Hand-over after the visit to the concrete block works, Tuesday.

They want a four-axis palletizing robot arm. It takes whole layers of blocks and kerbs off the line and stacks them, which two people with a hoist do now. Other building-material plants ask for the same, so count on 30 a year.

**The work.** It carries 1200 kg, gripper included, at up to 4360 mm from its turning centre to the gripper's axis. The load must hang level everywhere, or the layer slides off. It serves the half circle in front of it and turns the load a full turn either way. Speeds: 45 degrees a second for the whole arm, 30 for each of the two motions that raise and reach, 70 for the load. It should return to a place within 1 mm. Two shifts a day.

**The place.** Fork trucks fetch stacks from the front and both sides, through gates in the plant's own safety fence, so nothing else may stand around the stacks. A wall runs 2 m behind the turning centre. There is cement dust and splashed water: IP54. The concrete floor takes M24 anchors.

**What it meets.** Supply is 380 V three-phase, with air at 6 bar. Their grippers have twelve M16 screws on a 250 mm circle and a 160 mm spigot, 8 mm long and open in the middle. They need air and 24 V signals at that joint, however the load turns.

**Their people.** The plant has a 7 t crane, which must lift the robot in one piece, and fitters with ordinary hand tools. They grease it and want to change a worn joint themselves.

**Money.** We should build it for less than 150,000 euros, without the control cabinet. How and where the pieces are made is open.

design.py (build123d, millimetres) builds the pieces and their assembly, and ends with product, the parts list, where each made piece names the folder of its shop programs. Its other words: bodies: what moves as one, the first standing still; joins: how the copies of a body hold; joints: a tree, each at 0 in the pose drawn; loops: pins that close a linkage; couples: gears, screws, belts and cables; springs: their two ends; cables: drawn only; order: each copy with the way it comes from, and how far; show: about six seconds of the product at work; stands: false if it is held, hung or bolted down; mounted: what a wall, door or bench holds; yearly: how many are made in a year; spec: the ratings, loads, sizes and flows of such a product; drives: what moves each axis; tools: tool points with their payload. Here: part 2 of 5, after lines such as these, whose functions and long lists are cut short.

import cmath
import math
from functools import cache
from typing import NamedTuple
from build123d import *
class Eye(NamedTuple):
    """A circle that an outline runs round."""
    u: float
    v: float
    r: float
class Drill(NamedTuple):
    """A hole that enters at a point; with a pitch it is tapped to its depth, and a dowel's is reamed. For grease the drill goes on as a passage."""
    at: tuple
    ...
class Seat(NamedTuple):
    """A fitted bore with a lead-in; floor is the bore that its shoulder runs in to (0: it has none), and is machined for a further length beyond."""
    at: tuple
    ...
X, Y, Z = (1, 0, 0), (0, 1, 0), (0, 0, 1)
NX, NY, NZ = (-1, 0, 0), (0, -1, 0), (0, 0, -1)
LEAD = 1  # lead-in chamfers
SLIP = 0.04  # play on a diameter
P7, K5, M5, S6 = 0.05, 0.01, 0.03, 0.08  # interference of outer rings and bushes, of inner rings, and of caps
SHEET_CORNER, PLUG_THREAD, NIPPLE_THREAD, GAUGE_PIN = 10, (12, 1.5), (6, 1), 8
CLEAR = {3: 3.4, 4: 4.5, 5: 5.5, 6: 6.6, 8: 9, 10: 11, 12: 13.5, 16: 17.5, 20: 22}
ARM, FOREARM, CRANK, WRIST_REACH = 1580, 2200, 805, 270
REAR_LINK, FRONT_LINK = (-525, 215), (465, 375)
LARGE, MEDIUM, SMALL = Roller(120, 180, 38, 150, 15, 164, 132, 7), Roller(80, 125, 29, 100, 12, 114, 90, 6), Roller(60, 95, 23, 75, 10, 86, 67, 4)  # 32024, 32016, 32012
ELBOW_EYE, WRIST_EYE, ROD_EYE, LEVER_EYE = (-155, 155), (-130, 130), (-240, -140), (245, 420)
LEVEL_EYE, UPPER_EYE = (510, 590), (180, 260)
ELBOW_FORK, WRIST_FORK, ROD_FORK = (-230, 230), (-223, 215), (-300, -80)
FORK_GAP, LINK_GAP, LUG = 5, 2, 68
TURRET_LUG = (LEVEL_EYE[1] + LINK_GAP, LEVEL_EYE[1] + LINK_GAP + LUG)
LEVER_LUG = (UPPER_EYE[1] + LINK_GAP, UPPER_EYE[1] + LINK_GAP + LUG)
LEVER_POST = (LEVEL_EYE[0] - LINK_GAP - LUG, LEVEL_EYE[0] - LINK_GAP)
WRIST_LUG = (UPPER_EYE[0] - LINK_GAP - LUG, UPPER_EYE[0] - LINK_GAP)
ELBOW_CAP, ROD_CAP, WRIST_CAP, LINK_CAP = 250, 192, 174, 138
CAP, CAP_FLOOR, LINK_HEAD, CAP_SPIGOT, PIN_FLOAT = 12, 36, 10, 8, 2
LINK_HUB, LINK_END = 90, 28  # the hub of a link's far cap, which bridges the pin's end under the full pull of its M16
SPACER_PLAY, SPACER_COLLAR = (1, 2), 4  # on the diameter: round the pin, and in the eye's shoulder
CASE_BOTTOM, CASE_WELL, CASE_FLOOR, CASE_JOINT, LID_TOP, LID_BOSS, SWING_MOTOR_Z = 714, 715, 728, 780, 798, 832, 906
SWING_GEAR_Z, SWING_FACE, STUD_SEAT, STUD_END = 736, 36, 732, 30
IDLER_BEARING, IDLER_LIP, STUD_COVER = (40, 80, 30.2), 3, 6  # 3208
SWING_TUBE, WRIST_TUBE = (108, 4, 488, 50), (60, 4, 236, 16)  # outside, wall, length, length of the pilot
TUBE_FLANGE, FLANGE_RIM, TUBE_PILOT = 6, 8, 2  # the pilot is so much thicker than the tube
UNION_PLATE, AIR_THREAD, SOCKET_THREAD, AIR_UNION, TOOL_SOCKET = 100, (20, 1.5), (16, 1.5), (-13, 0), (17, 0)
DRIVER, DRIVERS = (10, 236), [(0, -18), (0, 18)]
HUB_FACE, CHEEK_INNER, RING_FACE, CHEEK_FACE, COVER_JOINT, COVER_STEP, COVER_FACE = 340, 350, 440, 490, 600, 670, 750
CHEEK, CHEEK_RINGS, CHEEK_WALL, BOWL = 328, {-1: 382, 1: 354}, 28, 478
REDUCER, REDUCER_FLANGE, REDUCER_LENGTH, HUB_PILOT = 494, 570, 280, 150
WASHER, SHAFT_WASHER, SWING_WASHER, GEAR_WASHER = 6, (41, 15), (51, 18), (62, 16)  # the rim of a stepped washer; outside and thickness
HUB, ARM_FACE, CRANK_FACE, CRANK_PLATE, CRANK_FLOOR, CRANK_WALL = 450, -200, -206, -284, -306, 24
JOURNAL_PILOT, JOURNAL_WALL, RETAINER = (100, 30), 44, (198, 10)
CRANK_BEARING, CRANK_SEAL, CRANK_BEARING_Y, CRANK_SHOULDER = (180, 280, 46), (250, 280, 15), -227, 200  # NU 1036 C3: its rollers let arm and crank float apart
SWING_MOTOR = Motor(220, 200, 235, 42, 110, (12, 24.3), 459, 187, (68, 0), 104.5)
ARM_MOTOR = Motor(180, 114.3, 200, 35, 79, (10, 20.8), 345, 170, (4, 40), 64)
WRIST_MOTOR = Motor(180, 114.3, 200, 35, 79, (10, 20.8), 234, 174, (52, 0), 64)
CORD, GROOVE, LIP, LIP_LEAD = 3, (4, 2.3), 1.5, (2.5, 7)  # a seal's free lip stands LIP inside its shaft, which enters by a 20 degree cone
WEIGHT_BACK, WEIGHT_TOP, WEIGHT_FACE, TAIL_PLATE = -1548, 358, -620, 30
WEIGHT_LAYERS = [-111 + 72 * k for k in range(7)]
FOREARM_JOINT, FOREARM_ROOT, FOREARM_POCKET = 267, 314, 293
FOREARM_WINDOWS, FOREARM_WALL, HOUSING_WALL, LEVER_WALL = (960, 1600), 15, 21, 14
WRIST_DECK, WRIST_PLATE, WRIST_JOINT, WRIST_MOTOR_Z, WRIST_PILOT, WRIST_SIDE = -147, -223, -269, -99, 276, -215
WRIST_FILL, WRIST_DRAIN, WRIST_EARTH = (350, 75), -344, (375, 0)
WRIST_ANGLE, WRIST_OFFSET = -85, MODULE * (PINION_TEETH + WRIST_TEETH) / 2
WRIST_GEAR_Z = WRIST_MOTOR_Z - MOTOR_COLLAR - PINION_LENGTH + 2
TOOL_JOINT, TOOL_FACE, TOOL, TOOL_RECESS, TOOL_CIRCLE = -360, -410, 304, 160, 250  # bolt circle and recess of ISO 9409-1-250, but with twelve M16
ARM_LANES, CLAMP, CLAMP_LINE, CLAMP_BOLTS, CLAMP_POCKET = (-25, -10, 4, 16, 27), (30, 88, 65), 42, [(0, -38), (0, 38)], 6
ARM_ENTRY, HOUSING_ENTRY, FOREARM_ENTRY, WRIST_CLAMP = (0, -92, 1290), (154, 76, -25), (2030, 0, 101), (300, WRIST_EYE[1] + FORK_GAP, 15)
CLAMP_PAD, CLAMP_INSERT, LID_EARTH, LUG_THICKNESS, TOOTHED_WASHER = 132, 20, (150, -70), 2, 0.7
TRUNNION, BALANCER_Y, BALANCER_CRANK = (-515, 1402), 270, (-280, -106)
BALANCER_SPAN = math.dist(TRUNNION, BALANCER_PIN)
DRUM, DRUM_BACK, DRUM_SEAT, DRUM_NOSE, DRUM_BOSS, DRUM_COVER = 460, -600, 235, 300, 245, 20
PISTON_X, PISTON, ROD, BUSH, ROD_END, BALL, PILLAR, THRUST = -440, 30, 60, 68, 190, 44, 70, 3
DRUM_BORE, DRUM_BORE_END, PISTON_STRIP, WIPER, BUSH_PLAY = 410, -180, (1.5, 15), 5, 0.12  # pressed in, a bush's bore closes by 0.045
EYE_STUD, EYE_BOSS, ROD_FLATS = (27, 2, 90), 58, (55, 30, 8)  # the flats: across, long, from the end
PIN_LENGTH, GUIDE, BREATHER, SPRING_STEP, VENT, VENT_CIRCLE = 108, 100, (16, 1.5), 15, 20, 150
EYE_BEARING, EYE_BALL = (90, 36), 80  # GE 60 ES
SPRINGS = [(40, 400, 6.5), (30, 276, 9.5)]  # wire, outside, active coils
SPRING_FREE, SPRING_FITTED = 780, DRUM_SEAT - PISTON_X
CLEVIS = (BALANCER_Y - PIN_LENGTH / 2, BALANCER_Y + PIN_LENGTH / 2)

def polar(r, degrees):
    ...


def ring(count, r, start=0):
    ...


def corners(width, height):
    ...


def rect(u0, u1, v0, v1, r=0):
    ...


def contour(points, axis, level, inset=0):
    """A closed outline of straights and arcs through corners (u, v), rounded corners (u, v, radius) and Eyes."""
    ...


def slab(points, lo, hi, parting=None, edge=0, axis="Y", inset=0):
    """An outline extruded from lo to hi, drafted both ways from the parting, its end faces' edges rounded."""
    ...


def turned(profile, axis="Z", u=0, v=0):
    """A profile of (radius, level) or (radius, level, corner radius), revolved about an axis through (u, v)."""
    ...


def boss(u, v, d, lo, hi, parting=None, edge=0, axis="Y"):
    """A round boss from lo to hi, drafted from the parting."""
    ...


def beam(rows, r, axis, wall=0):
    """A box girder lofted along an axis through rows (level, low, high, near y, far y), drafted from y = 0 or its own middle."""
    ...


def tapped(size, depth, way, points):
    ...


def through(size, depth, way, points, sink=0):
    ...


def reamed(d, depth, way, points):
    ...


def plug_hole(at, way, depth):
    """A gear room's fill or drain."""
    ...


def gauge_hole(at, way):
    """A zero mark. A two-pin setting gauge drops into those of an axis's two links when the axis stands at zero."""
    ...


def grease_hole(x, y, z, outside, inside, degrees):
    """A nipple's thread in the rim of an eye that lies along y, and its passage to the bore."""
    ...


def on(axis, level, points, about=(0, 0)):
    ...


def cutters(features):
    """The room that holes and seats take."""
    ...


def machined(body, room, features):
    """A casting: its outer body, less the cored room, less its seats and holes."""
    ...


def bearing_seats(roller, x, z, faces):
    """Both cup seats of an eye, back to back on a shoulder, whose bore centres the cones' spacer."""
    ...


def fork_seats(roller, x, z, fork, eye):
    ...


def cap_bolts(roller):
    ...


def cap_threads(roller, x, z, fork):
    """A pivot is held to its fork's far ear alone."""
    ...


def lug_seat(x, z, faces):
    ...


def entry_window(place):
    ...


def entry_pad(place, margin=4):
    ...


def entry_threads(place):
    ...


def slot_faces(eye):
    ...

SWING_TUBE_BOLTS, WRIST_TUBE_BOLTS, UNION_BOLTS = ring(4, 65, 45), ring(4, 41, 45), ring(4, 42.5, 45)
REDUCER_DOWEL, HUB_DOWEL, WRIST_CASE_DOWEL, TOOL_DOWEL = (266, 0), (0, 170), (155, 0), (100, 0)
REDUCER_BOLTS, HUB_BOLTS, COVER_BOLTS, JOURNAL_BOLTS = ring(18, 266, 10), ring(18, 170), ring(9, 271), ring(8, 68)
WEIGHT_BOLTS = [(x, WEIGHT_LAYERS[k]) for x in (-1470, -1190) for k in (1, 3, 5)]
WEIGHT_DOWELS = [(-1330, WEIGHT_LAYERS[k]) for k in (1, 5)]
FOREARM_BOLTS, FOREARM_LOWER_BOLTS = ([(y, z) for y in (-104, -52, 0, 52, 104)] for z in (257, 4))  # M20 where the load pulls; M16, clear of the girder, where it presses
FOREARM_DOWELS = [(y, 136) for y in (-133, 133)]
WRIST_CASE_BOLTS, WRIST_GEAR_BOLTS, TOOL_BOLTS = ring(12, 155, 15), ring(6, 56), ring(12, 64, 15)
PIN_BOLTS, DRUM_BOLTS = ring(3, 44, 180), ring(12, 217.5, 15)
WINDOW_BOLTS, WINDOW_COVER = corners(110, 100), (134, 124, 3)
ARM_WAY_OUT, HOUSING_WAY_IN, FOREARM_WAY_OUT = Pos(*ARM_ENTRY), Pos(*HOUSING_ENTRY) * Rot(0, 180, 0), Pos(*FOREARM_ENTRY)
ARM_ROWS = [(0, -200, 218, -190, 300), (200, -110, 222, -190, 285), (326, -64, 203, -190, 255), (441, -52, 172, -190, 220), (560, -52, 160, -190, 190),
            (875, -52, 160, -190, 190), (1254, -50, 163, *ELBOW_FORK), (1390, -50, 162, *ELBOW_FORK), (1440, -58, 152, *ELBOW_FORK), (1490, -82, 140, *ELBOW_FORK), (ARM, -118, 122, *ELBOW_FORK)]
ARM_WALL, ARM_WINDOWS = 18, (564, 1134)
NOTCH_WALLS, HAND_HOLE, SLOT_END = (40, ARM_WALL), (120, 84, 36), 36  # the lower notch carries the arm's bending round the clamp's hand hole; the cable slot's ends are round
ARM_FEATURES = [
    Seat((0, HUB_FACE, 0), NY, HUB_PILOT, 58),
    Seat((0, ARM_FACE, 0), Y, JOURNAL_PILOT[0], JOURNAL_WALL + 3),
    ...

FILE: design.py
@cache
def arm_body():
    with BuildPart() as arm:
        add(beam(ARM_ROWS, 12, "Z"))
        add(boss(0, 0, HUB + 10, ARM_FACE, HUB_FACE, 0, 4))
        add(boss(0, ARM, ELBOW_CAP + 12, *ELBOW_FORK, 0, 3))
        add(slab([(-40, 412, 6), (-5, 372, 6), (68, 372, 6), (101, 434, 6), (72, 467, 6), (5, 467, 6)], -270, -170, -170, 3))  # seat for a bolt-on striker
        add(slab([Eye(*BALANCER_CRANK, 64), (-110, -185), (-205, 50)], *CLEVIS, BALANCER_Y, 3))
    return arm.part


@cache
def arm_room():
    """The hollows of hub and girder, the cable slot, the rear windows, the fork with its reliefs and the clevis."""
    rows = [(120, -125, 220, -190, 280), *ARM_ROWS[2:6], (1080, -52, 159, -210, 210)]
    notches = [boss(-52 - 116, z, 274, -260, 260) for z in ARM_WINDOWS]
    bulges = [boss(-52 - 116, z, 274 + 2 * wall, -270, 270) for z, wall in zip(ARM_WINDOWS, NOTCH_WALLS)]
    clamp_pad = slab(rect(-52, 52, ARM_WINDOWS[0] - 22, ARM_WINDOWS[0] + 22, 6), CLAMP_PAD, CLAMP_PAD + 20, axis="X")
    return [
        turned([(0, ARM_FACE + JOURNAL_WALL), (92, ARM_FACE + JOURNAL_WALL, 15), (116, -168, 15), (196, -168, 20), (196, 286, 20), (0, 286)], "Y"),
        beam(rows, 14, "Z", ARM_WALL) - [*bulges, clamp_pad],
        slab([(-28, 1060), (136, 1060), (136, 1112, 10), (58, ARM_ENTRY[2] - CHEEK_WALL, 6), (-28, ARM_ENTRY[2] - CHEEK_WALL, 4)], -180, 180) - bulges,
        slab(rect(-5, 72, 394, 446, 14), -248, -160),
        slab([(0, 0), polar(300, 170), polar(340, 225), polar(340, 285), polar(300, 340)], -40, 40, edge=SLOT_END),
        *notches,
        slab([(y, ARM_WINDOWS[0] + z, HAND_HOLE[2]) for y, z in corners(*HAND_HOLE[:2])], -70, 20, axis="X"),
        entry_window(ARM_WAY_OUT),
        slab([(200, 1050), (200, 1760), (-170, 1760), (-170, ARM_ENTRY[2]), (72, ARM_ENTRY[2], 10)], *slot_faces(ELBOW_EYE)),
        slab([(138, 1190, 10), (138, 1400, 20), (110, 1455, 20), (-38, 1455, 15), (-26, 1305, 15), (80, 1305)], ELBOW_FORK[0] + 34, ELBOW_FORK[1] - 34, edge=6),
        slab([(-400, -250), (-400, 100), (-240, 100), (-229, -55, 100), (-190, -140, 100), (-60, -250)], BALANCER_Y - BALL / 2, BALANCER_Y + BALL / 2),
    ]


def make_lower_arm():
    return machined(arm_body(), arm_room(), ARM_FEATURES)


TAIL_OUTLINE = [(-720, -128), (-720, 131), (-956, 131, 50), (-1080, WEIGHT_TOP, 25), (WEIGHT_BACK, WEIGHT_TOP, 20), (WEIGHT_BACK, -128, 40)]
CRANK_ROWS = [(-60, -126, 121, -HUB_FACE + 6, CRANK_FACE - 4), (-280, -126, 89, -HUB_FACE + 6, CRANK_FACE - 4), (-385, -126, 74, -HUB_FACE + 6, CRANK_FACE), (-445, -126, 83, -326, -186),
              (-560, -126, 102, ROD_FORK[0], -104), (-620, -126, 112, *ROD_FORK), (-730, -127, 130, *ROD_FORK)]
CRANK_HUB, CRANK_DEPTH = 360, CRANK_FACE - CRANK_BEARING_Y + CRANK_BEARING[2]
CRANK_GREASE = grease_hole(0, CRANK_BEARING_Y + 2.5, 0, CRANK_HUB, CRANK_BEARING[1], 0)
CRANK_FEATURES = [
    Seat((0, -HUB_FACE, 0), Y, HUB_PILOT, 20, HUB_PILOT - 30),
    Seat((0, CRANK_FACE, 0), NY, CRANK_BEARING[1] - P7, CRANK_DEPTH, 256),
    *fork_seats(MEDIUM, -CRANK, 0, ROD_FORK, ROD_EYE),
    *cap_threads(MEDIUM, -CRANK, 0, ROD_FORK),
    *tapped(20, 36, Y, on("Y", -HUB_FACE, HUB_BOLTS)),
    *reamed(16, 22, Y, on("Y", -HUB_FACE, [HUB_DOWEL])),
    CRANK_GREASE,
    # Zero mark, and threads for an eyebolt and the buffer
    gauge_hole((0, -312, 300), NZ),
    *tapped(24, 40, NZ, [(-1283, -107, WEIGHT_TOP + 14)]),
    *tapped(12, 20, NZ, [(-876, -273, 139)]),
    *through(20, TAIL_PLATE, Y, on("Y", ROD_FORK[0], WEIGHT_BOLTS)),
    *reamed(20, TAIL_PLATE + 2, Y, on("Y", ROD_FORK[0], WEIGHT_DOWELS)),
]


@cache
def crank_body():
    with BuildPart() as crank:
        add(turned([(0, -HUB_FACE), (205, -HUB_FACE), (212, -HUB_FACE + 12, 5), (300, -HUB_FACE + 12, 5), (300, -296, 5), (225, -296, 15), (205, CRANK_PLATE, 15),
                    (CRANK_HUB / 2, CRANK_PLATE, 10), (CRANK_HUB / 2 - 1, CRANK_FACE, 3), (0, CRANK_FACE)], "Y"))
        add(beam(CRANK_ROWS, 8, "X"))
        add(slab(TAIL_OUTLINE, *ROD_FORK, sum(ROD_FORK) / 2, 5))
        add(slab(rect(-905, -848, -296, -250, 8), 110, 139, 110, 2, "Z"))  # seat for a bolt-on buffer
        add(slab(rect(-1322, -1245, -131, -84, 8), 330, WEIGHT_TOP + 14, 330, 2, "Z"))  # lifting pad
    return crank.part


@cache
def crank_room():
    # The slot that the drive rod swings in, the hollows of neck and hub, the neck's core window and the key ways to the weight's bolts
    near, far = slot_faces(ROD_EYE)
    return [
        slab([(-702, -150), (-702, 0, 60), (-510, 150), (-510, 380), (-1600, 380), (-1600, 20), (-1430, -40, 40), (-1430, -150)], near, far),
        slab([(-1000, -150), (-1000, 380), (-1600, 380), (-1600, 20), (-1430, -40, 40), (-1430, -150)], ROD_FORK[0] + TAIL_PLATE, near + 1),
        beam([*CRANK_ROWS[:-1], (-705, -127, 126, *ROD_FORK)], 16, "X", CRANK_WALL) - boss(0, 0, CRANK_HUB + 30, -HUB_FACE, 0),
        boss(-300, -20, 70, CRANK_FACE - 40, CRANK_FACE + 1),
        turned([(0, -HUB_FACE), (HUB_PILOT / 2 - 15, -HUB_FACE), (HUB_PILOT / 2 - 15, CRANK_FLOOR), (128, CRANK_FLOOR, 10), (128, CRANK_FACE + 1), (0, CRANK_FACE + 1)], "Y"),
        *(boss(x, z, 46, ROD_FORK[0] + TAIL_PLATE, ROD_FORK[1] + 1) for x, z in WEIGHT_BOLTS),
    ]


def make_crank():
    return machined(crank_body(), crank_room(), CRANK_FEATURES)


WEIGHT_SOCKET = (-1300, -450, WEIGHT_TOP - 16)  # an eyebolt's seat, over the centre of mass
WEIGHT_PLAN = [(-904, ROD_FORK[0] + 1), (-904, ROD_FORK[0] - 5), (-922, ROD_FORK[0] - 6, 30), (-1180, WEIGHT_FACE, 12), (-1412, WEIGHT_FACE, 12), (-1564, -420), (-1564, ROD_FORK[0] + 1)]
WEIGHT_FEATURES = [*tapped(20, 38, NY, on("Y", ROD_FORK[0], WEIGHT_BOLTS)), *reamed(20, 28, NY, on("Y", ROD_FORK[0], WEIGHT_DOWELS)), *tapped(20, 30, NZ, [WEIGHT_SOCKET])]


@cache
def weight_body():
    with BuildPart() as weight:
        add(slab([(-890, -127), (-890, 129), (-958, 129, 50), (-1082, WEIGHT_TOP, 25), (WEIGHT_BACK - 3, WEIGHT_TOP, 20), (WEIGHT_BACK - 3, -140, 50), (-1180, -140, 200)], WEIGHT_FACE - 5, ROD_FORK[0], ROD_FORK[0]))
        add(slab(WEIGHT_PLAN, -200, 400, axis="Z"), mode=Mode.INTERSECT)
        add(Solid.make_loft([contour(rect(-1404, -1188, -128, 346), "Y", WEIGHT_FACE), contour(rect(-1380, -1212, 12, 206), "Y", WEIGHT_FACE - 3)], ruled=True))  # the face's low crown
        for x in (-1362, -1230):  # raised strips
            add(slab([Eye(x, 15, 25), Eye(x, 193, 25)], WEIGHT_FACE - 9, WEIGHT_FACE + 5, WEIGHT_FACE + 5, 4))
    return weight.part


@cache
def weight_room():
    def plan(front):
        return [(front, ROD_FORK[0] + 1), (front, WEIGHT_FACE + 50 + (front + 1205) * 1.18, 10), (-1205, WEIGHT_FACE + 50, 10), (-1388, WEIGHT_FACE + 50, 10), (-1498, -425, 10), (-1498, ROD_FORK[0] + 1)]

    x, y, z = WEIGHT_SOCKET
    return [*(slab(plan(front), z + 27, z + 45, axis="Z") for z, front in zip(WEIGHT_LAYERS, (-990, -990, -990, -1020, -1062, -1105))),
            slab(rect(x - 40, x + 40, y - 70, y + 70, 12), z, WEIGHT_TOP + 1, WEIGHT_TOP + 1, axis="Z")]


def make_counterweight():
    with BuildPart() as weight:
        add(weight_body())
        add(weight_room(), mode=Mode.SUBTRACT)
        add(cutters(WEIGHT_FEATURES), mode=Mode.SUBTRACT)
    return weight.part


# ---------------------------------------------------------------- rods and lever

ROD_PARTING = ROD_EYE[0] + 36
DRIVE_BOSS, LINK_BOSS, LEVER_HUB, ELBOW_BOSS = 178, LINK_CAP + 3, 226, 236
DRIVE_BLEND, DRIVE_FACE = 100, 164  # inside the forks the shank blends into its eyes, whose faces stand proud
DRIVE_OUTLINE = [Eye(0, 0, DRIVE_BOSS / 2), (35, 88, DRIVE_BLEND), (-57, 328, 150), (-57, ARM - 328, 150), (35, ARM - 88, DRIVE_BLEND),
                 Eye(0, ARM, DRIVE_BOSS / 2), (-84, ARM - 43, DRIVE_BLEND), (-181, ARM - 305, 200), (-181, 305, 200), (-84, 43, DRIVE_BLEND)]
DRIVE_GREASE = [grease_hole(0, sum(ROD_EYE) / 2, z, DRIVE_BOSS, MEDIUM.shoulder, a) for z, a in ((0, 270), (ARM, 90))]
DRIVE_FEATURES = [*(s for z in (0, ARM) for s in bearing_seats(MEDIUM, 0, z, ROD_EYE)), *DRIVE_GREASE]


@cache
def drive_rod_body():
    with BuildPart() as rod:
        add(slab(DRIVE_OUTLINE, ROD_EYE[0] + 1, ROD_EYE[1] - 1, ROD_PARTING, 5))
        add(boss(198, 810, 642, ROD_EYE[0], ROD_EYE[0] + 12, ROD_EYE[0]), mode=Mode.SUBTRACT)  # scallop for the crank's hub
        add(slab([Eye(-46, 125, 22), (-97, 321, 190), (-97, ARM - 321, 190), Eye(-46, ARM - 125, 22), (-141, ARM - 312, 170), (-141, 312, 170)],
                 ROD_PARTING + 1, ROD_EYE[1], ROD_EYE[1], 6), mode=Mode.SUBTRACT)
        for z in (0, ARM):
            add(boss(0, z, DRIVE_FACE, *ROD_EYE, ROD_PARTING, 3))
    return rod.part


def make_drive_rod():
    return machined(drive_rod_body(), [], DRIVE_FEATURES)


LEVEL_PARTING, UPPER_PARTING, SHANK = LEVEL_EYE[0] + 28, sum(UPPER_EYE) / 2, 25
LEVEL_GREASE = [grease_hole(0, sum(LEVEL_EYE) / 2, z, LINK_BOSS, SMALL.shoulder, a) for z, a in ((0, 300), (ARM, 330))]
LEVEL_FEATURES = [*(s for z in (0, ARM) for s in bearing_seats(SMALL, 0, z, LEVEL_EYE)), *LEVEL_GREASE]

@cache
def level_rod_body():
    with BuildPart() as rod:
        add(slab([Eye(0, 0, 62), (-79, 264, 120), (-79, ARM - 264, 120), Eye(0, ARM, 62), (-181, ARM - 238, 150), (-181, 238, 150)], LEVEL_EYE[0] + 2, LEVEL_EYE[1] - 2, LEVEL_PARTING, 6))
        add(slab([Eye(-52, 98, 20), (-108, 257, 150), (-108, ARM - 257, 150), Eye(-52, ARM - 98, 20), (-152, ARM - 245, 120), (-152, 245, 120)],
                 LEVEL_PARTING + 1, LEVEL_EYE[1], LEVEL_EYE[1], 5), mode=Mode.SUBTRACT)
        for z in (0, ARM):
            add(boss(0, z, LINK_BOSS, *LEVEL_EYE, LEVEL_PARTING, 3))
    return rod.part


def make_level_rod():
    return machined(level_rod_body(), [], LEVEL_FEATURES)


UPPER_GREASE = [grease_hole(x, UPPER_PARTING, 0, LINK_BOSS, SMALL.shoulder, a) for x, a in ((0, 200), (FOREARM, 270))]
UPPER_FEATURES = [*(s for x in (0, FOREARM) for s in bearing_seats(SMALL, x, 0, UPPER_EYE)), *UPPER_GREASE]


@cache
def upper_rod_body():
    neck, half = 215, 45
    with BuildPart() as rod:
        add(slab([Eye(0, 0, 66), (neck, -half, 900), (FOREARM - neck, -half, 900), Eye(FOREARM, 0, 66), (FOREARM - neck, half, 900), (neck, half, 900)],
                 UPPER_PARTING - SHANK, UPPER_PARTING + SHANK, UPPER_PARTING, 4))
        for side, start, floor in ((-1, 1124, 12), (1, neck, 4)):
            mouth = UPPER_PARTING + side * (SHANK + 1)
            recess = [(start, -27, 8), (FOREARM - neck, -27, 600), (FOREARM - 100, -42, 8), (FOREARM - 100, 42, 8), (FOREARM - neck, 27, 600), (start, 27, 8)]
            add(slab(recess, *sorted((mouth, UPPER_PARTING + side * floor)), mouth, 4), mode=Mode.SUBTRACT)
        for x in (0, FOREARM):
            add(boss(x, 0, LINK_BOSS, *UPPER_EYE, UPPER_PARTING, 3))
    return rod.part


def make_upper_rod():
    return machined(upper_rod_body(), [], UPPER_FEATURES)


LEVER_PARTING = sum(LEVER_LUG) / 2
LEVER_GREASE = grease_hole(0, sum(LEVER_EYE) / 2, 0, LEVER_HUB, LARGE.shoulder, 270)
LEVER_FEATURES = [*bearing_seats(LARGE, 0, 0, LEVER_EYE), lug_seat(*FRONT_LINK, LEVER_LUG), lug_seat(*REAR_LINK, LEVER_POST), LEVER_GREASE]
LEVER_OUTLINE = [Eye(0, 0, 104), (165, 58, 60), Eye(*FRONT_LINK, 62), (370, 388, 60), (-430, 248, 60), Eye(*REAR_LINK, 62), (-150, 36, 60)]
LEVER_PLAN = [(560, 271), (372, 271, 12), (350, 252, 20), (-140, 252, 80), (-435, 449, 40), (-620, 449),  # the lever is a box, widest at its hub, that reaches out to the level rod
              (-620, 503), (-435, 503, 80), (-125, 413, 80), (115, 413, 80), (400, 324, 60), (560, 324)]
LEVER_WINDOWS = [(-120, 195), (110, 215)]


@cache
def lever_body():
    with BuildPart() as lever:
        add(slab(LEVER_OUTLINE, LEVER_EYE[0], LEVER_POST[1], LEVER_PARTING))
        add(slab(LEVER_PLAN, -150, 500, axis="Z"), mode=Mode.INTERSECT)
        add(boss(0, 0, LEVER_HUB, *LEVER_EYE, LEVER_PARTING, 3))
        add(boss(*FRONT_LINK, LINK_BOSS, *LEVER_LUG, LEVER_PARTING, 3))
        add(boss(*REAR_LINK, LINK_BOSS, *LEVER_POST, LEVER_POST[0], 3))
    return lever.part


def lever_room():
    # The box's hollow and its core windows
    hollow = slab(LEVER_OUTLINE, LEVER_EYE[0], LEVER_POST[1], inset=LEVER_WALL + 4) & slab(LEVER_PLAN, -150, 500, axis="Z", inset=LEVER_WALL) & slab(rect(-400, 345, -150, 500), 200, 600)
    return [hollow - boss(0, 0, LEVER_HUB - 6, *LEVER_EYE), *(boss(x, z, 70, 380, 450) for x, z in LEVER_WINDOWS)]


def make_lever():
    return machined(lever_body(), lever_room(), LEVER_FEATURES)


# ---------------------------------------------------------------- elbow housing, forearm and wrist

HOUSING_ROWS = [(FOREARM_JOINT - 20, -6, 279, -148, 148), (-120, -9, 279, -148, 148), (-124, -9, 283, -148, 148), (-150, -9, 283, -148, 148), (-540, -40, 144, -282, -4),
                (-630, -48, 113, *ROD_FORK), (-634, -48, 104, *ROD_FORK), (-719, -54, 88, *ROD_FORK), (-CRANK, -60, 84, *ROD_FORK)]
HOUSING_GREASE, HOUSING_EYEBOLT = grease_hole(0, 0, 0, ELBOW_BOSS, 184, 235), (150, 0, 279)
FLANGE_OUTLINE, FLANGE_SEAM = rect(-153, 153, -13, 278, 10), 3
HOUSING_FEATURES = [
    *bearing_seats(LARGE, 0, 0, ELBOW_EYE),
    *fork_seats(MEDIUM, -CRANK, 0, ROD_FORK, ROD_EYE),
    *tapped(20, 34, NX, on("X", FOREARM_JOINT, FOREARM_BOLTS)),
    *tapped(16, 28, NX, on("X", FOREARM_JOINT, FOREARM_LOWER_BOLTS)),
    *entry_threads(HOUSING_WAY_IN),
    *reamed(16, 22, NX, on("X", FOREARM_JOINT, FOREARM_DOWELS)),
    *cap_threads(MEDIUM, -CRANK, 0, ROD_FORK),
    HOUSING_GREASE,
    *tapped(20, 30, NZ, [HOUSING_EYEBOLT]),
    *tapped(10, 18, NY, on("Y", 156, corners(100, 90), (171, 178))),  # in the far pad
]


@cache
def housing_body():
    with BuildPart() as housing:
        add(beam(HOUSING_ROWS, 10, "X"))
        add(boss(0, 0, ELBOW_BOSS, *ELBOW_EYE, 0, 3))
        add(boss(-CRANK, 0, ROD_CAP + 4, *ROD_FORK, sum(ROD_FORK) / 2, 3))
        for side, end, low in ((-1, 210, -4), (1, FOREARM_JOINT - 20, -14)):  # blends from the bearing's boss into the floor
            add(slab([(side * 90, 10), (side * 90, -66), (side * 130, -20, 50), (side * end, low), (side * end, 10)], -138, 138, 0))
        add(entry_pad(HOUSING_WAY_IN))
        add(slab(rect(-350, -312, -27, -10, 3), -190, -120))  # pad under the tail
        add(slab(FLANGE_OUTLINE, FOREARM_JOINT - 28, FOREARM_JOINT, edge=FLANGE_SEAM, axis="X"))
        add(slab(rect(FOREARM_JOINT - 26, FOREARM_JOINT - 1, -19, 10, 4), -140, 140, 0))  # lip under the flange
        for side in (-1, 1):  # pads for the user's equipment, and the lands that run from under them to the flange
            add(slab(rect(97, FOREARM_JOINT - 22, 110, 246, 16), *sorted((side * 140, side * 156)), side * 140, 3))
            add(Solid.make_loft([contour(rect(x, FOREARM_JOINT - 24, z, 130, 6), "Y", side * y) for x, z, y in ((118, 6, 146), (192, 14, 152))], ruled=True))
    return housing.part


@cache
def housing_room():
    # The hollow round the bearing tube, the cables' way in and on into the forearm, and the tail's fork with the core's window
    rows = [(FOREARM_JOINT - 58, *HOUSING_ROWS[0][1:]), (-150, -9, 279, -148, 148), HOUSING_ROWS[4], (-620, -47, 108, -298, -72)]
    lx, ly, lz = HOUSING_EYEBOLT
    return [
        beam(rows, 16, "X", HOUSING_WALL) - [boss(0, 0, 224, -160, 160), boss(lx, ly, 56, lz - 48, lz, axis="Z")],
        turned([(0, -88), (LARGE.shoulder / 2, -88), (92, -80), (92, 80), (LARGE.shoulder / 2, 88), (0, 88)], "Y"),
        slab(rect(-92, 92, 56, 216, 20), FOREARM_JOINT - 70, FOREARM_JOINT + 1, axis="X"),
        entry_window(HOUSING_WAY_IN) + entry_window(HOUSING_WAY_IN * Pos(0, 0, -HOUSING_WALL)),
        slab(rect(-228, -152, 12, 66, 20), -720, -610, axis="X"),
        slab([(-920, -120), (-555, -120), (-705, 8), (-705, 130), (-920, 130)], *slot_faces(ROD_EYE)),
    ]


def make_elbow_housing():
    return machined(housing_body(), housing_room(), HOUSING_FEATURES)


FOREARM_ROWS = [(FOREARM_POCKET - 5, 34, 239, -125, 125), (465, 34, 239, -125, 125), (1915, -61, 104, -108, 108), (2060, -68, 92, -122, 122), (FOREARM, -74, 78, -122, 122)]
FOREARM_SLOPE = math.degrees(math.atan2(FOREARM_ROWS[1][1] - FOREARM_ROWS[2][1], FOREARM_ROWS[2][0] - FOREARM_ROWS[1][0]))
WINDOW_PLACES = [Pos(x, 0, FOREARM_ROWS[1][1] - (x - FOREARM_ROWS[1][0]) * math.tan(math.radians(FOREARM_SLOPE)) - 3) * Rot(0, FOREARM_SLOPE, 0) * Rot(180, 0, 0) for x in FOREARM_WINDOWS]
FOREARM_GREASE = grease_hole(FOREARM, 0, 0, WRIST_CAP - 2, 124, 0)
FOREARM_FEATURES = [
    *bearing_seats(MEDIUM, FOREARM, 0, WRIST_EYE),
    *(h for size, row in ((20, FOREARM_BOLTS), (16, FOREARM_LOWER_BOLTS)) for h in through(size, FOREARM_POCKET - FOREARM_JOINT, NX, on("X", FOREARM_POCKET, row))),
    *entry_threads(FOREARM_WAY_OUT),
    *reamed(16, 22, X, on("X", FOREARM_JOINT, FOREARM_DOWELS)),
    *(h for place in WINDOW_PLACES for h in tapped(6, 10, tuple(-Plane(place).z_dir), [(place * Pos(*p)).position for p in WINDOW_BOLTS])),
    FOREARM_GREASE,
]


@cache
def forearm_body():
    with BuildPart() as forearm:
        add(slab(FLANGE_OUTLINE, FOREARM_JOINT, FOREARM_ROOT, edge=FLANGE_SEAM, axis="X"))
        for low, high in ((-14, 40), (232, 279)):  # the flange bolts' heads lie sunk
            add(slab(rect(-128, 128, low, high), FOREARM_POCKET, FOREARM_ROOT + 1, axis="X"), mode=Mode.SUBTRACT)
        add(beam(FOREARM_ROWS, 10, "X"))
        add(boss(FOREARM, 0, WRIST_CAP - 2, *WRIST_EYE, 0, 3))
        for place in WINDOW_PLACES:
            add(place * slab(rect(-69, 69, -66, 66, 12), -14, 0, axis="Z"))
        add(entry_pad(FOREARM_WAY_OUT))
    return forearm.part


@cache
def forearm_room():
    # The girder's hollow, its core windows and the cables' way out
    rows = [(FOREARM_JOINT - 1, *FOREARM_ROWS[0][1:]), *FOREARM_ROWS[1:4], (2105, -70, 88, -122, 122)]
    shoulder = MEDIUM.shoulder / 2
    return [
        beam(rows, 14, "X", FOREARM_WALL) - entry_pad(FOREARM_WAY_OUT),
        turned([(0, -76), (shoulder, -76), (62, -70), (62, 70), (shoulder, 76), (0, 76)], "Y", FOREARM),
        *(place * slab(rect(-42, 42, -46, 46, 20), -45, 1, axis="Z") for place in WINDOW_PLACES),
        entry_window(FOREARM_WAY_OUT),
    ]


def make_forearm():
    return machined(forearm_body(), forearm_room(), FOREARM_FEATURES)


def make_window_cover():
    with BuildPart() as cover:
        with BuildSketch():
            RectangleRounded(*WINDOW_COVER[:2], SHEET_CORNER)
            with Locations(*WINDOW_BOLTS, *CLAMP_BOLTS):
                Circle(CLEAR[6] / 2, mode=Mode.SUBTRACT)
        extrude(amount=WINDOW_COVER[2])
    return cover.part


WRIST_MOTOR_AT = (WRIST_REACH + polar(WRIST_OFFSET, WRIST_ANGLE)[0], polar(WRIST_OFFSET, WRIST_ANGLE)[1])
WRIST_FEATURES = [
    *fork_seats(MEDIUM, 0, 0, WRIST_FORK, WRIST_EYE),
    lug_seat(*FRONT_LINK, WRIST_LUG),
    Seat((WRIST_REACH, 0, WRIST_JOINT), Z, WRIST_PILOT, 24),
    Seat((*WRIST_MOTOR_AT, WRIST_MOTOR_Z), NZ, WRIST_MOTOR.pilot, 7, 80),
    Seat((WRIST_REACH, 0, WRIST_DECK), NZ, WRIST_TUBE[0] + TUBE_PILOT, 21),
    *cap_threads(MEDIUM, 0, 0, WRIST_FORK),
    *tapped(12, 26, Z, on("Z", WRIST_JOINT, WRIST_CASE_BOLTS, (WRIST_REACH, 0))),
    *reamed(10, 14, Z, on("Z", WRIST_JOINT, [WRIST_CASE_DOWEL], (WRIST_REACH, 0))),
    *tapped(12, 22, NZ, on("Z", WRIST_MOTOR_Z, ring(4, WRIST_MOTOR.circle / 2, 45), WRIST_MOTOR_AT)),
    *tapped(5, 9, NZ, on("Z", WRIST_DECK, WRIST_TUBE_BOLTS, (WRIST_REACH, 0))),
    *tapped(6, 10, NZ, on("Z", WRIST_DECK, [WRIST_EARTH])),
    *tapped(6, 13, Y, [(WRIST_CLAMP[0] + x, *WRIST_CLAMP[1:]) for _, x in CLAMP_BOLTS]),
    gauge_hole((WRIST_REACH, 183, -250), NY),
    plug_hole((*WRIST_FILL, WRIST_DECK), NZ, 21),
]


@cache
def wrist_body():
    inner, front = slot_faces(WRIST_EYE)[1], 438
    heel = [Eye(0, 0, 84), (-2, -164, 30), (84, WRIST_PLATE, 20)]
    half, (mx, my) = WRIST_MOTOR.square / 2, WRIST_MOTOR_AT
    with BuildPart() as wrist:
        ear = slab([*heel, (front, WRIST_PLATE, 8), (front, WRIST_DECK, 8), (172, WRIST_DECK, 110)], WRIST_FORK[0], -inner, -inner, 4)
        add(ear & turned([(0, -inner), (520, -inner), (520, WRIST_SIDE), (150, WRIST_SIDE, 40), (116, WRIST_FORK[0] + 2, 40), (0, WRIST_FORK[0] + 2)], "Y"))  # near ear, which swells toward its eye
        add(slab([*heel, (462, WRIST_PLATE, 8), (468, -29, 40), (496, 12, 40), (482, 200, 200), Eye(*FRONT_LINK, 66), (296, 258, 60), (95, 93, 20)], inner, WRIST_LUG[1] - 3, inner, 4))  # far wall
        for lo, hi in ((WRIST_FORK[0], -inner), (inner, WRIST_FORK[1])):
            add(boss(0, 0, WRIST_CAP + 2, lo, hi, (lo + hi) / 2))
        add(boss(*FRONT_LINK, LINK_BOSS, *WRIST_LUG, inner, 3))
        deck = slab([(10, -166), (88, WRIST_PLATE + 2), (460, WRIST_PLATE + 2), (460, WRIST_DECK), (120, WRIST_DECK, 30), (90, -172, 30), (26, -146)], -inner - 10, inner + 10)
        add(deck & slab([(0, -150), (front - 2, -150), (front - 2, -120, 60), (459, -20, 60), (459, 150), (0, 150)], WRIST_PLATE, 0, axis="Z"))
        # The front rib takes the upper rod's offset; it blends into the wall, and sweeps out onto the deck
        rib = [(426, -160), (457, -160), (463, -28, 36), (491, 13, 36), (477, 200, 200), (508, 330), (482, 330), (450, 200, 220), (460, 20, 20), (432, -22, 50)]
        sweep = [(-15, -170), (150, -170), (150, 340), (117, 340), (117, 300), (90, 150, 400), (84, -20, 200), (56, WRIST_DECK, 45), (-15, WRIST_DECK)]
        add(slab(rib, -15, inner + 10, inner + 10) & slab(sweep, 400, 520, axis="X"))
        add(Solid.make_loft([contour([(x - by * (k in (0, 6, 7, 8, 9)) - 2 * (0 < k < 6), *rest) for k, (x, *rest) in enumerate(rib)], "Y", y) for by, y in ((-2, inner - 17), (18, inner + 1))], ruled=True))
        add(turned([(0, WRIST_JOINT), (183, WRIST_JOINT), (184, WRIST_PLATE + 12), (160, WRIST_DECK - 8), (0, WRIST_DECK - 8)], "Z", WRIST_REACH))
        add(boss(mx, my, 130, WRIST_DECK - 20, WRIST_MOTOR_Z - 10, axis="Z") & slab(rect(0, 500, -300, 0), WRIST_DECK - 1, 0, axis="Z"))  # motor pedestal and its collar
        add(boss(mx, my, 148, WRIST_MOTOR_Z - 32, WRIST_MOTOR_Z - 10, edge=3, axis="Z"))
        add(slab(rect(mx - half, mx + half, my - half, my + half, 10), WRIST_MOTOR_Z - 18, WRIST_MOTOR_Z, axis="Z"))
        add(slab(rect(240, 299, -267, -180, 4), WRIST_SIDE - 12, -170, edge=2))  # zero mark
        relief = [(22, -158, 10), (90, -204, 10), (104, -204, 8), (104, -100, 8), (22, -100, 8)]  # in the far wall's heel
        add(slab(relief, inner + 15, WRIST_LUG[1] + 5, WRIST_LUG[1] + 5, 5), mode=Mode.SUBTRACT)
    return wrist.part


@cache
def wrist_room():
    # The gear room, the pinion's pocket and the reliefs in deck and ear
    return [
        turned([(0, WRIST_JOINT + 20), (141, WRIST_JOINT + 20), (141, WRIST_DECK - 18, 4), (0, WRIST_DECK - 18)], "Z", WRIST_REACH),
        boss(*WRIST_MOTOR_AT, 80, WRIST_GEAR_Z - 7, WRIST_MOTOR_Z, axis="Z"),
        slab(rect(96, 160, -196, -142, 12), WRIST_PLATE - 5, WRIST_DECK - 18, axis="Z"),
        slab([(20, -150, 6), (88, -158, 6), (150, -132, 6), (80, -70, 6), (20, -100, 6)], WRIST_SIDE + 30, slot_faces(WRIST_EYE)[0] + 5),
        slab([(345, -200, 8), (424, -122, 8), (424, -200, 8)], WRIST_PLATE - 5, WRIST_DECK - 16, axis="Z"),
    ]


def make_wrist():
    return machined(wrist_body(), wrist_room(), WRIST_FEATURES)


# ---------------------------------------------------------------- balancer

DRUM_PAD = (70, -137, 208)
DRUM_FEATURES = [
    Seat((DRUM_NOSE, 0, 0), NX, BUSH - P7, GUIDE + 26),
    *(Seat((0, side * DRUM_BOSS, 0), (0, -side, 0), BUSH - P7, 44) for side in (-1, 1)),
    Seat((DRUM_BACK, 0, 0), X, DRUM_BORE, DRUM_BORE_END - DRUM_BACK + 10),
    *tapped(10, 28, X, on("X", DRUM_BACK, DRUM_BOLTS)),
    *tapped(16, 24, NZ, [DRUM_PAD]),
]


@cache
def drum_body():
    r = DRUM / 2
    with BuildPart() as drum:
        add(turned([(0, DRUM_BACK), (r, DRUM_BACK), (r, 196, 3), (r + 5, 199, 3), (r + 5, 263, 10), (137, 283, 40), (62, 285, 8), (60, DRUM_NOSE), (0, DRUM_NOSE)], "X"))
        add(boss(0, 0, 140, -DRUM_BOSS, DRUM_BOSS, 0, 3))
        add(slab(rect(DRUM_PAD[0] - 28, DRUM_PAD[0] + 28, DRUM_PAD[1] - 32, DRUM_PAD[1] + 32, 8), 120, DRUM_PAD[2], 120, 3, "Z"))  # lifting pad
    return drum.part


@cache
def drum_room():
    r, (outer, inner) = DRUM / 2, (spring[1] / 2 + 4 for spring in SPRINGS)  # each spring stands in its own pocket
    hollow = turned([(0, DRUM_BORE_END), (r - 17, DRUM_BORE_END, 5), (r - 17, DRUM_SEAT - 55, 5),
                     (outer, DRUM_SEAT - 35, 5), (outer, DRUM_SEAT, 4), (inner, DRUM_SEAT, 3), (inner, DRUM_SEAT + SPRING_STEP, 4), (62, DRUM_SEAT + SPRING_STEP, 8), (58, DRUM_NOSE - GUIDE - 20), (0, DRUM_NOSE - GUIDE - 20)], "X")
    return [hollow - [boss(0, 0, 120, *sorted((side * (r - 24), side * r))) for side in (-1, 1)]]


def make_balancer_drum():
    return machined(drum_body(), drum_room(), DRUM_FEATURES)


DRUM_COVER_HOLES = [*through(10, DRUM_COVER, NZ, on("Z", DRUM_COVER, DRUM_BOLTS)), Drill((0, 0, DRUM_COVER), NZ, BREATHER[0], DRUM_COVER + 3, BREATHER[1])]


def make_drum_cover():  # the springs are slack before the piston reaches it; a jacking screw in the breather's thread tensions them, or takes their 15 kN off the pin
    with BuildPart() as cover:
        with BuildSketch():
            Circle(DRUM / 2 - 1)
        extrude(amount=DRUM_COVER)
        add(cutters(DRUM_COVER_HOLES), mode=Mode.SUBTRACT)
    return cover.part


ROD_LENGTH = round(BALANCER_SPAN - ROD_END - PISTON_X)
ROD_HOLES = [*tapped(20, 45, Z, [(0, 0, 0)]), Drill((0, 0, ROD_LENGTH), NZ, EYE_STUD[0], EYE_STUD[2] / 2 + 4, EYE_STUD[1])]
EYE_SHANK, EYE_FACES = PISTON_X + ROD_LENGTH - BALANCER_SPAN, (-EYE_BEARING[1] / 2, EYE_BEARING[1] / 2)
EYE_GREASE = grease_hole(0, 0, 0, 126, EYE_BEARING[0], 110)  # onto the bearing's groove
EYE_FEATURES = [Seat((0, EYE_FACES[0], 0), Y, EYE_BEARING[0] - P7, EYE_BEARING[1] + 3), Drill((EYE_SHANK, 0, 0), X, EYE_STUD[0], EYE_STUD[2] / 2 + 4, EYE_STUD[1]), EYE_GREASE]


@cache
def rod_eye_body():
    with BuildPart() as eye:
        add(slab([Eye(0, 0, 63), (-90, 22, 40), (EYE_SHANK + 10, 22), (EYE_SHANK + 10, -22), (-90, -22, 40)], *EYE_FACES, 0))
        add(turned([(0, EYE_SHANK), (EYE_BOSS / 2, EYE_SHANK), (EYE_BOSS / 2, EYE_SHANK + 62, 15), (12, EYE_SHANK + 90), (0, EYE_SHANK + 90)], "X"))
    return eye.part


def make_rod_eye():
    return machined(rod_eye_body(), [], EYE_FEATURES)


def make_balancer_rod():
    with BuildPart() as rod:
        Cylinder(ROD / 2, ROD_LENGTH, align=(Align.CENTER, Align.CENTER, Align.MIN))
        across, length, start = ROD_FLATS
        with Locations(*((0, side * (across + ROD) / 2, ROD_LENGTH - start - length / 2) for side in (1, -1))):  # the spanner that preloads the eye's stud, to 900 N m, holds here
            Box(ROD, ROD, length, mode=Mode.SUBTRACT)
        add(cutters(ROD_HOLES), mode=Mode.SUBTRACT)
    return rod.part


def tube(outside, wall, length):
    with BuildPart() as piece:
        with BuildSketch():
            Circle(outside / 2)
            Circle(outside / 2 - wall, mode=Mode.SUBTRACT)
        extrude(amount=length)
    return piece.part


def make_outer_spring():
    return tube(SPRINGS[0][1], SPRINGS[0][0], SPRING_FITTED)


def make_inner_spring():
    return tube(SPRINGS[1][1], SPRINGS[1][0], SPRING_FITTED)


UNION_HOLES = [Drill((*at, TUBE_FLANGE), NZ, d, TUBE_FLANGE + 4, pitch) for at, (d, pitch) in ((AIR_UNION, AIR_THREAD), (TOOL_SOCKET, SOCKET_THREAD))]


def make_union_plate():  # in the tool flange, where air and signals turn with the gripper
    with BuildPart() as plate:
        with BuildSketch():
            Circle(UNION_PLATE / 2)
            with Locations(*UNION_BOLTS, *DRIVERS):
                Circle(CLEAR[5] / 2, mode=Mode.SUBTRACT)
        extrude(amount=TUBE_FLANGE)
        add(cutters(UNION_HOLES), mode=Mode.SUBTRACT)
    return plate.part


DRIVER_HOLES = tapped(5, 13, Z, [(0, 0, 0)])


def make_swivel_driver():  # two stand on the union plate and turn the swivel's rotor, so that hose and cable between them are never twisted
    with BuildPart() as driver:
        Cylinder(DRIVER[0] / 2, DRIVER[1], align=(Align.CENTER, Align.CENTER, Align.MIN))
        add(cutters(DRIVER_HOLES), mode=Mode.SUBTRACT)
    return driver.part


def make_crank_retainer():  # under the journal's screws, it keeps the shrunk-on inner ring against its shoulder
    with BuildPart() as retainer:
        with BuildSketch():
            Circle(RETAINER[0] / 2)
            with Locations(*JOURNAL_BOLTS):
                Circle(CLEAR[16] / 2, mode=Mode.SUBTRACT)
        extrude(amount=RETAINER[1])
    return retainer.part


# ---------------------------------------------------------------- turned pieces
# A profile runs out along the bottom face, up the outside, in along the top and down the inside: (radius, z), or (radius, z, chamfer).


def chamfered(profile):
    points = []
    for before, (r, z, *cut), after in zip([profile[-1], *profile], profile, [*profile[1:], profile[0]]):
        for other in (before, after) if cut else ():
            part = cut[0] / math.dist(other[:2], (r, z))
            points.append((r + (other[0] - r) * part, z + (other[1] - z) * part))
        points += [] if cut else [(r, z)]
    return points


def revolved(profile, holes=()):
    with BuildPart() as piece:
        with BuildSketch(Plane.XZ):
            Polygon(*chamfered(profile), align=None)
        revolve(axis=Axis.Z)
        if holes:
            add(cutters(holes), mode=Mode.SUBTRACT)
    return piece.part


def grooved(profile, cut, holes=()):
    """A turned piece with a groove (radius, from, to) in its outside."""
    with BuildPart() as piece:
        add(revolved(profile, holes))
        if cut:
            add(turned(rect(cut[0], max(r for r, *_ in profile) + 1, *cut[1:])), mode=Mode.SUBTRACT)
    return piece.part


def journal(roller):
    return (roller.bore - SLIP / 2) / 2


def sleeve_length(roller, fork, eye):
    return fork[1] - eye[1] + roller.inset


def land(roller):
    return (roller.lip - SLIP) / 2


def lip_lead(r, z, way):
    """From a seal land's end at z to the land, which lies above it (1) or below (-1)."""
    return [(r - LIP_LEAD[0], z), (r, z + way * LIP_LEAD[1])][::way]


def cap_profile(roller, dia, sleeve, floor, hole):
    """A pivot's far cap with the sleeve that fills the fork's ear, carries the seal and bears on the cone."""
    bore = journal(roller) + SLIP / 2
    return [(bore, -sleeve, LEAD), *lip_lead(land(roller), -sleeve, 1), (land(roller), 0), (dia / 2, 0, 0.5), (dia / 2, CAP, 1.5), *hole, (CLEAR[16] / 2, floor), (bore, floor)]


def plain_profile(roller, dia):
    """The near cap is pressed into its ear and only closes it."""
    return [(0, -CAP_SPIGOT), ((roller.lip + S6) / 2, -CAP_SPIGOT, LEAD), ((roller.lip + S6) / 2, 0), (dia / 2, 0, 0.5), (dia / 2, CAP, 1.5), (0, CAP)]


def pin_start(fork):
    return fork[0] + CAP_SPIGOT + PIN_FLOAT


def pin_profile(roller, fork, eye, end):
    """The pin's collar floats in the near ear, carries the seal and bears on the cone; one screw draws the cones between it and the far cap."""
    collar, length = eye[0] + roller.inset - pin_start(fork), end - pin_start(fork)
    return [(0, 0), (land(roller), 0, LEAD), *lip_lead(land(roller), collar, -1), (journal(roller), collar), (journal(roller), length, LEAD), (0, length)]


def tube_profile(pipe, bolts):
    """A gear room's centre pipe, whose seal land, pilot and flange run true with each other."""
    outside, wall, length, pilot = pipe
    r, guide, rim, seat = outside / 2, (outside + TUBE_PILOT - SLIP) / 2, math.hypot(*bolts[0]) + FLANGE_RIM, length - TUBE_FLANGE
    return [(r - wall, 0), *lip_lead(r, 0, 1), (r, seat - pilot - 2), (guide, seat - pilot), (guide, seat), (rim, seat, 0.5), (rim, length, 0.5), (r - wall, length, LEAD)]


CAP_SEAT = CAP - 18
SUNK_HEAD = [(14, CAP, 0.5), (14, CAP_SEAT), (CLEAR[16] / 2, CAP_SEAT)]
LINK_STACK = TURRET_LUG[1] - LEVEL_EYE[0] + LINK_GAP
STUD_COLLAR, STUD_RADIUS, STUD_JOURNAL = SWING_GEAR_Z + IDLER_LIP - STUD_SEAT, (STUD_END - SLIP) / 2, (IDLER_BEARING[0] + K5) / 2
STUD_TOP = LID_TOP - STUD_COVER - 1 - STUD_SEAT
TOOL_HEIGHT, TOOL_SEAT, TOOL_PILOT = TOOL_JOINT - TOOL_FACE, 24, 90

ELBOW_CAP_PROFILE, WRIST_CAP_PROFILE, ROD_CAP_PROFILE = plain_profile(LARGE, ELBOW_CAP), plain_profile(MEDIUM, WRIST_CAP), plain_profile(MEDIUM, ROD_CAP)
WRIST_END_PROFILE = cap_profile(MEDIUM, WRIST_CAP, sleeve_length(MEDIUM, WRIST_FORK, WRIST_EYE), CAP - CAP_FLOOR, SUNK_HEAD)
ROD_END_PROFILE = cap_profile(MEDIUM, ROD_CAP, sleeve_length(MEDIUM, ROD_FORK, ROD_EYE), CAP - CAP_FLOOR, SUNK_HEAD)
LEVER_CAP_PROFILE = cap_profile(LARGE, ROD_CAP, LARGE.inset + LINK_GAP, 10 - LARGE.inset - LINK_GAP, [(CLEAR[16] / 2, CAP)])
ELBOW_PIN_PROFILE = pin_profile(LARGE, ELBOW_FORK, ELBOW_EYE, LEVER_EYE[1] - LARGE.inset + 8)
WRIST_PIN_PROFILE, ROD_PIN_PROFILE = (pin_profile(MEDIUM, fork, eye, fork[1] + CAP - CAP_FLOOR - 2) for fork, eye in ((WRIST_FORK, WRIST_EYE), (ROD_FORK, ROD_EYE)))
LINK_PIN_PROFILE = [(0, -LINK_STACK - 2), (journal(SMALL), -LINK_STACK - 2, LEAD), (journal(SMALL), 0), (LINK_CAP / 2, 0, 0.5), (LINK_CAP / 2, LINK_HEAD, 1.5), (0, LINK_HEAD)]
SLEEVE_NOSE = LEVER_EYE[0] + LARGE.inset - ELBOW_FORK[1]
ELBOW_SLEEVE_PROFILE = [*cap_profile(LARGE, ELBOW_CAP, sleeve_length(LARGE, ELBOW_FORK, ELBOW_EYE), 0, [])[:6], (land(LARGE), CAP), *lip_lead(land(LARGE), SLEEVE_NOSE, -1), (journal(LARGE) + SLIP / 2, SLEEVE_NOSE, LEAD)]

LINK_END_PROFILE = [(journal(SMALL) + SLIP / 2, 0, 0.5), (LINK_CAP / 2, 0, 0.5), (LINK_CAP / 2, CAP, 1.5), (LINK_HUB / 2, CAP), (LINK_HUB / 2, LINK_END, 1.5),
                    (CLEAR[16] / 2, LINK_END), (CLEAR[16] / 2, 3), (journal(SMALL) + SLIP / 2, 3)]
SEAL_RING_PROFILE = [(journal(SMALL) + SLIP / 2, 0, 0.5), (land(SMALL), 0, 0.5), *lip_lead(land(SMALL), SMALL.inset + LINK_GAP, -1), (journal(SMALL) + SLIP / 2, SMALL.inset + LINK_GAP, 0.5)]
BALANCER_PIN_PROFILE = [(0, -PIN_LENGTH), ((ROD - SLIP) / 2, -PIN_LENGTH, LEAD), ((ROD - SLIP) / 2, 0), (56, 0, 0.5), (56, CAP, LEAD), (0, CAP)]
STUD_PROFILE = [(0, CASE_BOTTOM - STUD_SEAT), (STUD_RADIUS, CASE_BOTTOM - STUD_SEAT, LEAD), (STUD_RADIUS, 0), (24, 0), (24, STUD_COLLAR), (STUD_JOURNAL, STUD_COLLAR),
                (STUD_JOURNAL, CASE_JOINT - STUD_SEAT - 0.2, LEAD), (STUD_RADIUS, CASE_JOINT - STUD_SEAT - 0.2), (STUD_RADIUS, STUD_TOP, LEAD), (0, STUD_TOP)]
JOURNAL_COLLAR, JOURNAL_SEAT, JOURNAL_SPIGOT = ARM_FACE - CRANK_BEARING_Y, (CRANK_BEARING[0] + M5) / 2, (JOURNAL_PILOT[0] - SLIP) / 2
JOURNAL_TOP = JOURNAL_COLLAR + CRANK_BEARING[2]
JOURNAL_PROFILE = [(0, -JOURNAL_PILOT[1]), (JOURNAL_SPIGOT, -JOURNAL_PILOT[1], LEAD), (JOURNAL_SPIGOT, 0), (CRANK_SEAL[0] / 2, 0, 0.5), *lip_lead(CRANK_SEAL[0] / 2, JOURNAL_COLLAR - 4, -1),
                   (CRANK_SHOULDER / 2, JOURNAL_COLLAR - 4), (CRANK_SHOULDER / 2, JOURNAL_COLLAR), (JOURNAL_SEAT, JOURNAL_COLLAR), (JOURNAL_SEAT, JOURNAL_TOP, LEAD), (0, JOURNAL_TOP)]
CABLE_TUBE_PROFILE, HOSE_TUBE_PROFILE = tube_profile(SWING_TUBE, SWING_TUBE_BOLTS), tube_profile(WRIST_TUBE, WRIST_TUBE_BOLTS)
PISTON_RIM = DRUM_BORE / 2 - 0.5
PISTON_GROOVE = (DRUM_BORE / 2 - PISTON_STRIP[0], -(PISTON + PISTON_STRIP[1]) / 2, -(PISTON - PISTON_STRIP[1]) / 2)  # radius, from, to
PISTON_PROFILE = [(CLEAR[20] / 2, -PISTON), (PISTON_RIM, -PISTON, LEAD), (PISTON_RIM, 0, LEAD), (158, 0), (158, SPRING_STEP, 3), (106, SPRING_STEP), (106, SPRING_STEP + 20, 3),
                  ((ROD + SLIP) / 2, SPRING_STEP + 20, LEAD), ((ROD + SLIP) / 2, 0), (CLEAR[20] / 2, 0)]
TOOL_PROFILE = [(TOOL_RECESS / 2, 0, LEAD), (TOOL / 2, 0, 1.5), (TOOL / 2, TOOL_HEIGHT, LEAD), ((TOOL_PILOT + SLIP) / 2, TOOL_HEIGHT, LEAD), ((TOOL_PILOT + SLIP) / 2, TOOL_HEIGHT - 7),
                (35, TOOL_HEIGHT - 7), (35, TOOL_SEAT), (75, TOOL_SEAT), (75, 10), (TOOL_RECESS / 2, 10)]

ELBOW_PIN_HOLES, WRIST_PIN_HOLES, ROD_PIN_HOLES = (tapped(16, 30, NZ, [(0, 0, p[-1][1])]) for p in (ELBOW_PIN_PROFILE, WRIST_PIN_PROFILE, ROD_PIN_PROFILE))
SLEEVE_HOLES, END_CAP_HOLES = (through(8, CAP, NZ, on("Z", CAP, cap_bolts(roller)), sink=18) for roller in (LARGE, MEDIUM))
CABLE_TUBE_HOLES, HOSE_TUBE_HOLES = (through(size, TUBE_FLANGE, NZ, on("Z", pipe[2], bolts)) for size, pipe, bolts in ((6, SWING_TUBE, SWING_TUBE_BOLTS), (5, WRIST_TUBE, WRIST_TUBE_BOLTS)))
JOURNAL_HOLES = through(16, JOURNAL_TOP, NZ, on("Z", JOURNAL_TOP, JOURNAL_BOLTS))
PISTON_VENTS = [Drill((u, v, -PISTON), Z, VENT, PISTON + SPRING_STEP + 20) for u, v in ring(6, VENT_CIRCLE / 2)]  # the drum's air passes freely from side to side
LINK_PIN_HOLES = tapped(16, 30, Z, [(0, 0, LINK_PIN_PROFILE[0][1])])
BALANCER_PIN_HOLES = through(8, CAP, NZ, on("Z", CAP, PIN_BOLTS), sink=18)
TOOL_HOLES = [*through(12, TOOL_HEIGHT - TOOL_SEAT, Z, on("Z", TOOL_SEAT, TOOL_BOLTS)), *tapped(16, 28, Z, on("Z", 0, ring(12, TOOL_CIRCLE / 2))), *reamed(16, 20, Z, on("Z", 0, [polar(TOOL_CIRCLE / 2, 15)])),
              *reamed(10, 14, NZ, on("Z", TOOL_HEIGHT, [TOOL_DOWEL])), *tapped(5, 9, Z, on("Z", TOOL_SEAT, UNION_BOLTS)), gauge_hole((0, TOOL / 2, TOOL_HEIGHT - 12), NY)]


def make_crank_journal():  # on the lower arm: seal land, shoulder and seat of the crank's bearing
    return revolved(JOURNAL_PROFILE, JOURNAL_HOLES)


def make_elbow_pin():
    return revolved(ELBOW_PIN_PROFILE, ELBOW_PIN_HOLES)


def make_elbow_cap():
    return revolved(ELBOW_CAP_PROFILE)


def make_elbow_sleeve():
    return revolved(ELBOW_SLEEVE_PROFILE, SLEEVE_HOLES)


def make_lever_cap():
    return revolved(LEVER_CAP_PROFILE)


def make_wrist_pin():
    return revolved(WRIST_PIN_PROFILE, WRIST_PIN_HOLES)


def make_wrist_cap():
    return revolved(WRIST_CAP_PROFILE)


def make_wrist_end_cap():
    return revolved(WRIST_END_PROFILE, END_CAP_HOLES)


def make_rod_pin():
    return revolved(ROD_PIN_PROFILE, ROD_PIN_HOLES)


def make_rod_cap():
    return revolved(ROD_CAP_PROFILE)


def make_rod_end_cap():
    return revolved(ROD_END_PROFILE, END_CAP_HOLES)


def make_link_pin():
    return revolved(LINK_PIN_PROFILE, LINK_PIN_HOLES)


def make_link_end_cap():
    return revolved(LINK_END_PROFILE)


def make_seal_ring():
    return revolved(SEAL_RING_PROFILE)


def make_balancer_pin():
    return revolved(BALANCER_PIN_PROFILE, BALANCER_PIN_HOLES)


def make_idler_stud():
    return revolved(STUD_PROFILE)


def make_cable_tube():
    return revolved(CABLE_TUBE_PROFILE, CABLE_TUBE_HOLES)


def make_hose_tube():
    return revolved(HOSE_TUBE_PROFILE, HOSE_TUBE_HOLES)


def make_piston():
    return grooved(PISTON_PROFILE, PISTON_GROOVE, PISTON_VENTS)


def make_tool_flange():
    return revolved(TOOL_PROFILE, TOOL_HOLES)


def cone_spacer(roller, eye):
    """Its profile, and the waist (radius, from, to) between the collars of a long one. It takes the screw's pull past the rollers, and is ground to the length that sets their preload.
    Until the pin is in, its collars lie in the eye's shoulder and keep it within reach of the pin's lead-in."""
    length, r, cage = eye[1] - eye[0] - 2 * (roller.inset + roller.width), roller.spacer / 2, roller.cage
    bore, collar, waist = (roller.bore + SPACER_PLAY[0]) / 2, (roller.shoulder - SPACER_PLAY[1]) / 2, cage + SPACER_COLLAR
    profile = [(bore, 0, LEAD), (r, 0), (r, cage), (collar, cage, 0.5), (collar, length - cage, 0.5), (r, length - cage), (r, length), (bore, length, LEAD)]
    return profile, (r, waist, length - waist) if length > 2 * waist else ()


ELBOW_SPACER, LEVER_SPACER, WRIST_SPACER, ROD_SPACER, LINK_SPACER = (
    cone_spacer(*pivot) for pivot in ((LARGE, ELBOW_EYE), (LARGE, LEVER_EYE), (MEDIUM, WRIST_EYE), (MEDIUM, ROD_EYE), (SMALL, LEVEL_EYE)))


def make_elbow_spacer():
    return grooved(*ELBOW_SPACER)


def make_lever_spacer():
    return grooved(*LEVER_SPACER)


def make_wrist_spacer():
    return grooved(*WRIST_SPACER)


def make_rod_spacer():
    return grooved(*ROD_SPACER)


def make_link_spacer():
    return grooved(*LINK_SPACER)


def washer_profile(washer, bore=0):
    """A hardened washer that bridges a gear's bore under the full pull of its M12. In a pinion only the rim has room, and the rest stands in the bore."""
    (outside, thickness), hole, spigot = washer, CLEAR[12] / 2, (bore - 0.5) / 2
    top = [(outside / 2, WASHER, 0.3), (spigot, WASHER), (spigot, thickness, LEAD)] if bore else [(outside / 2, thickness, 0.5)]
    return [(hole, 0), (outside / 2, 0, 0.5), *top, (hole, thickness)]


SHAFT_WASHER_PROFILE, SWING_WASHER_PROFILE, GEAR_WASHER_PROFILE = washer_profile(SHAFT_WASHER, ARM_MOTOR.shaft), washer_profile(SWING_WASHER, SWING_MOTOR.shaft), washer_profile(GEAR_WASHER)


def make_shaft_washer():
    return revolved(SHAFT_WASHER_PROFILE)


def make_swing_washer():
    return revolved(SWING_WASHER_PROFILE)


def make_gear_washer():
    return revolved(GEAR_WASHER_PROFILE)


# ---------------------------------------------------------------- gears

BACKLASH = 0.15
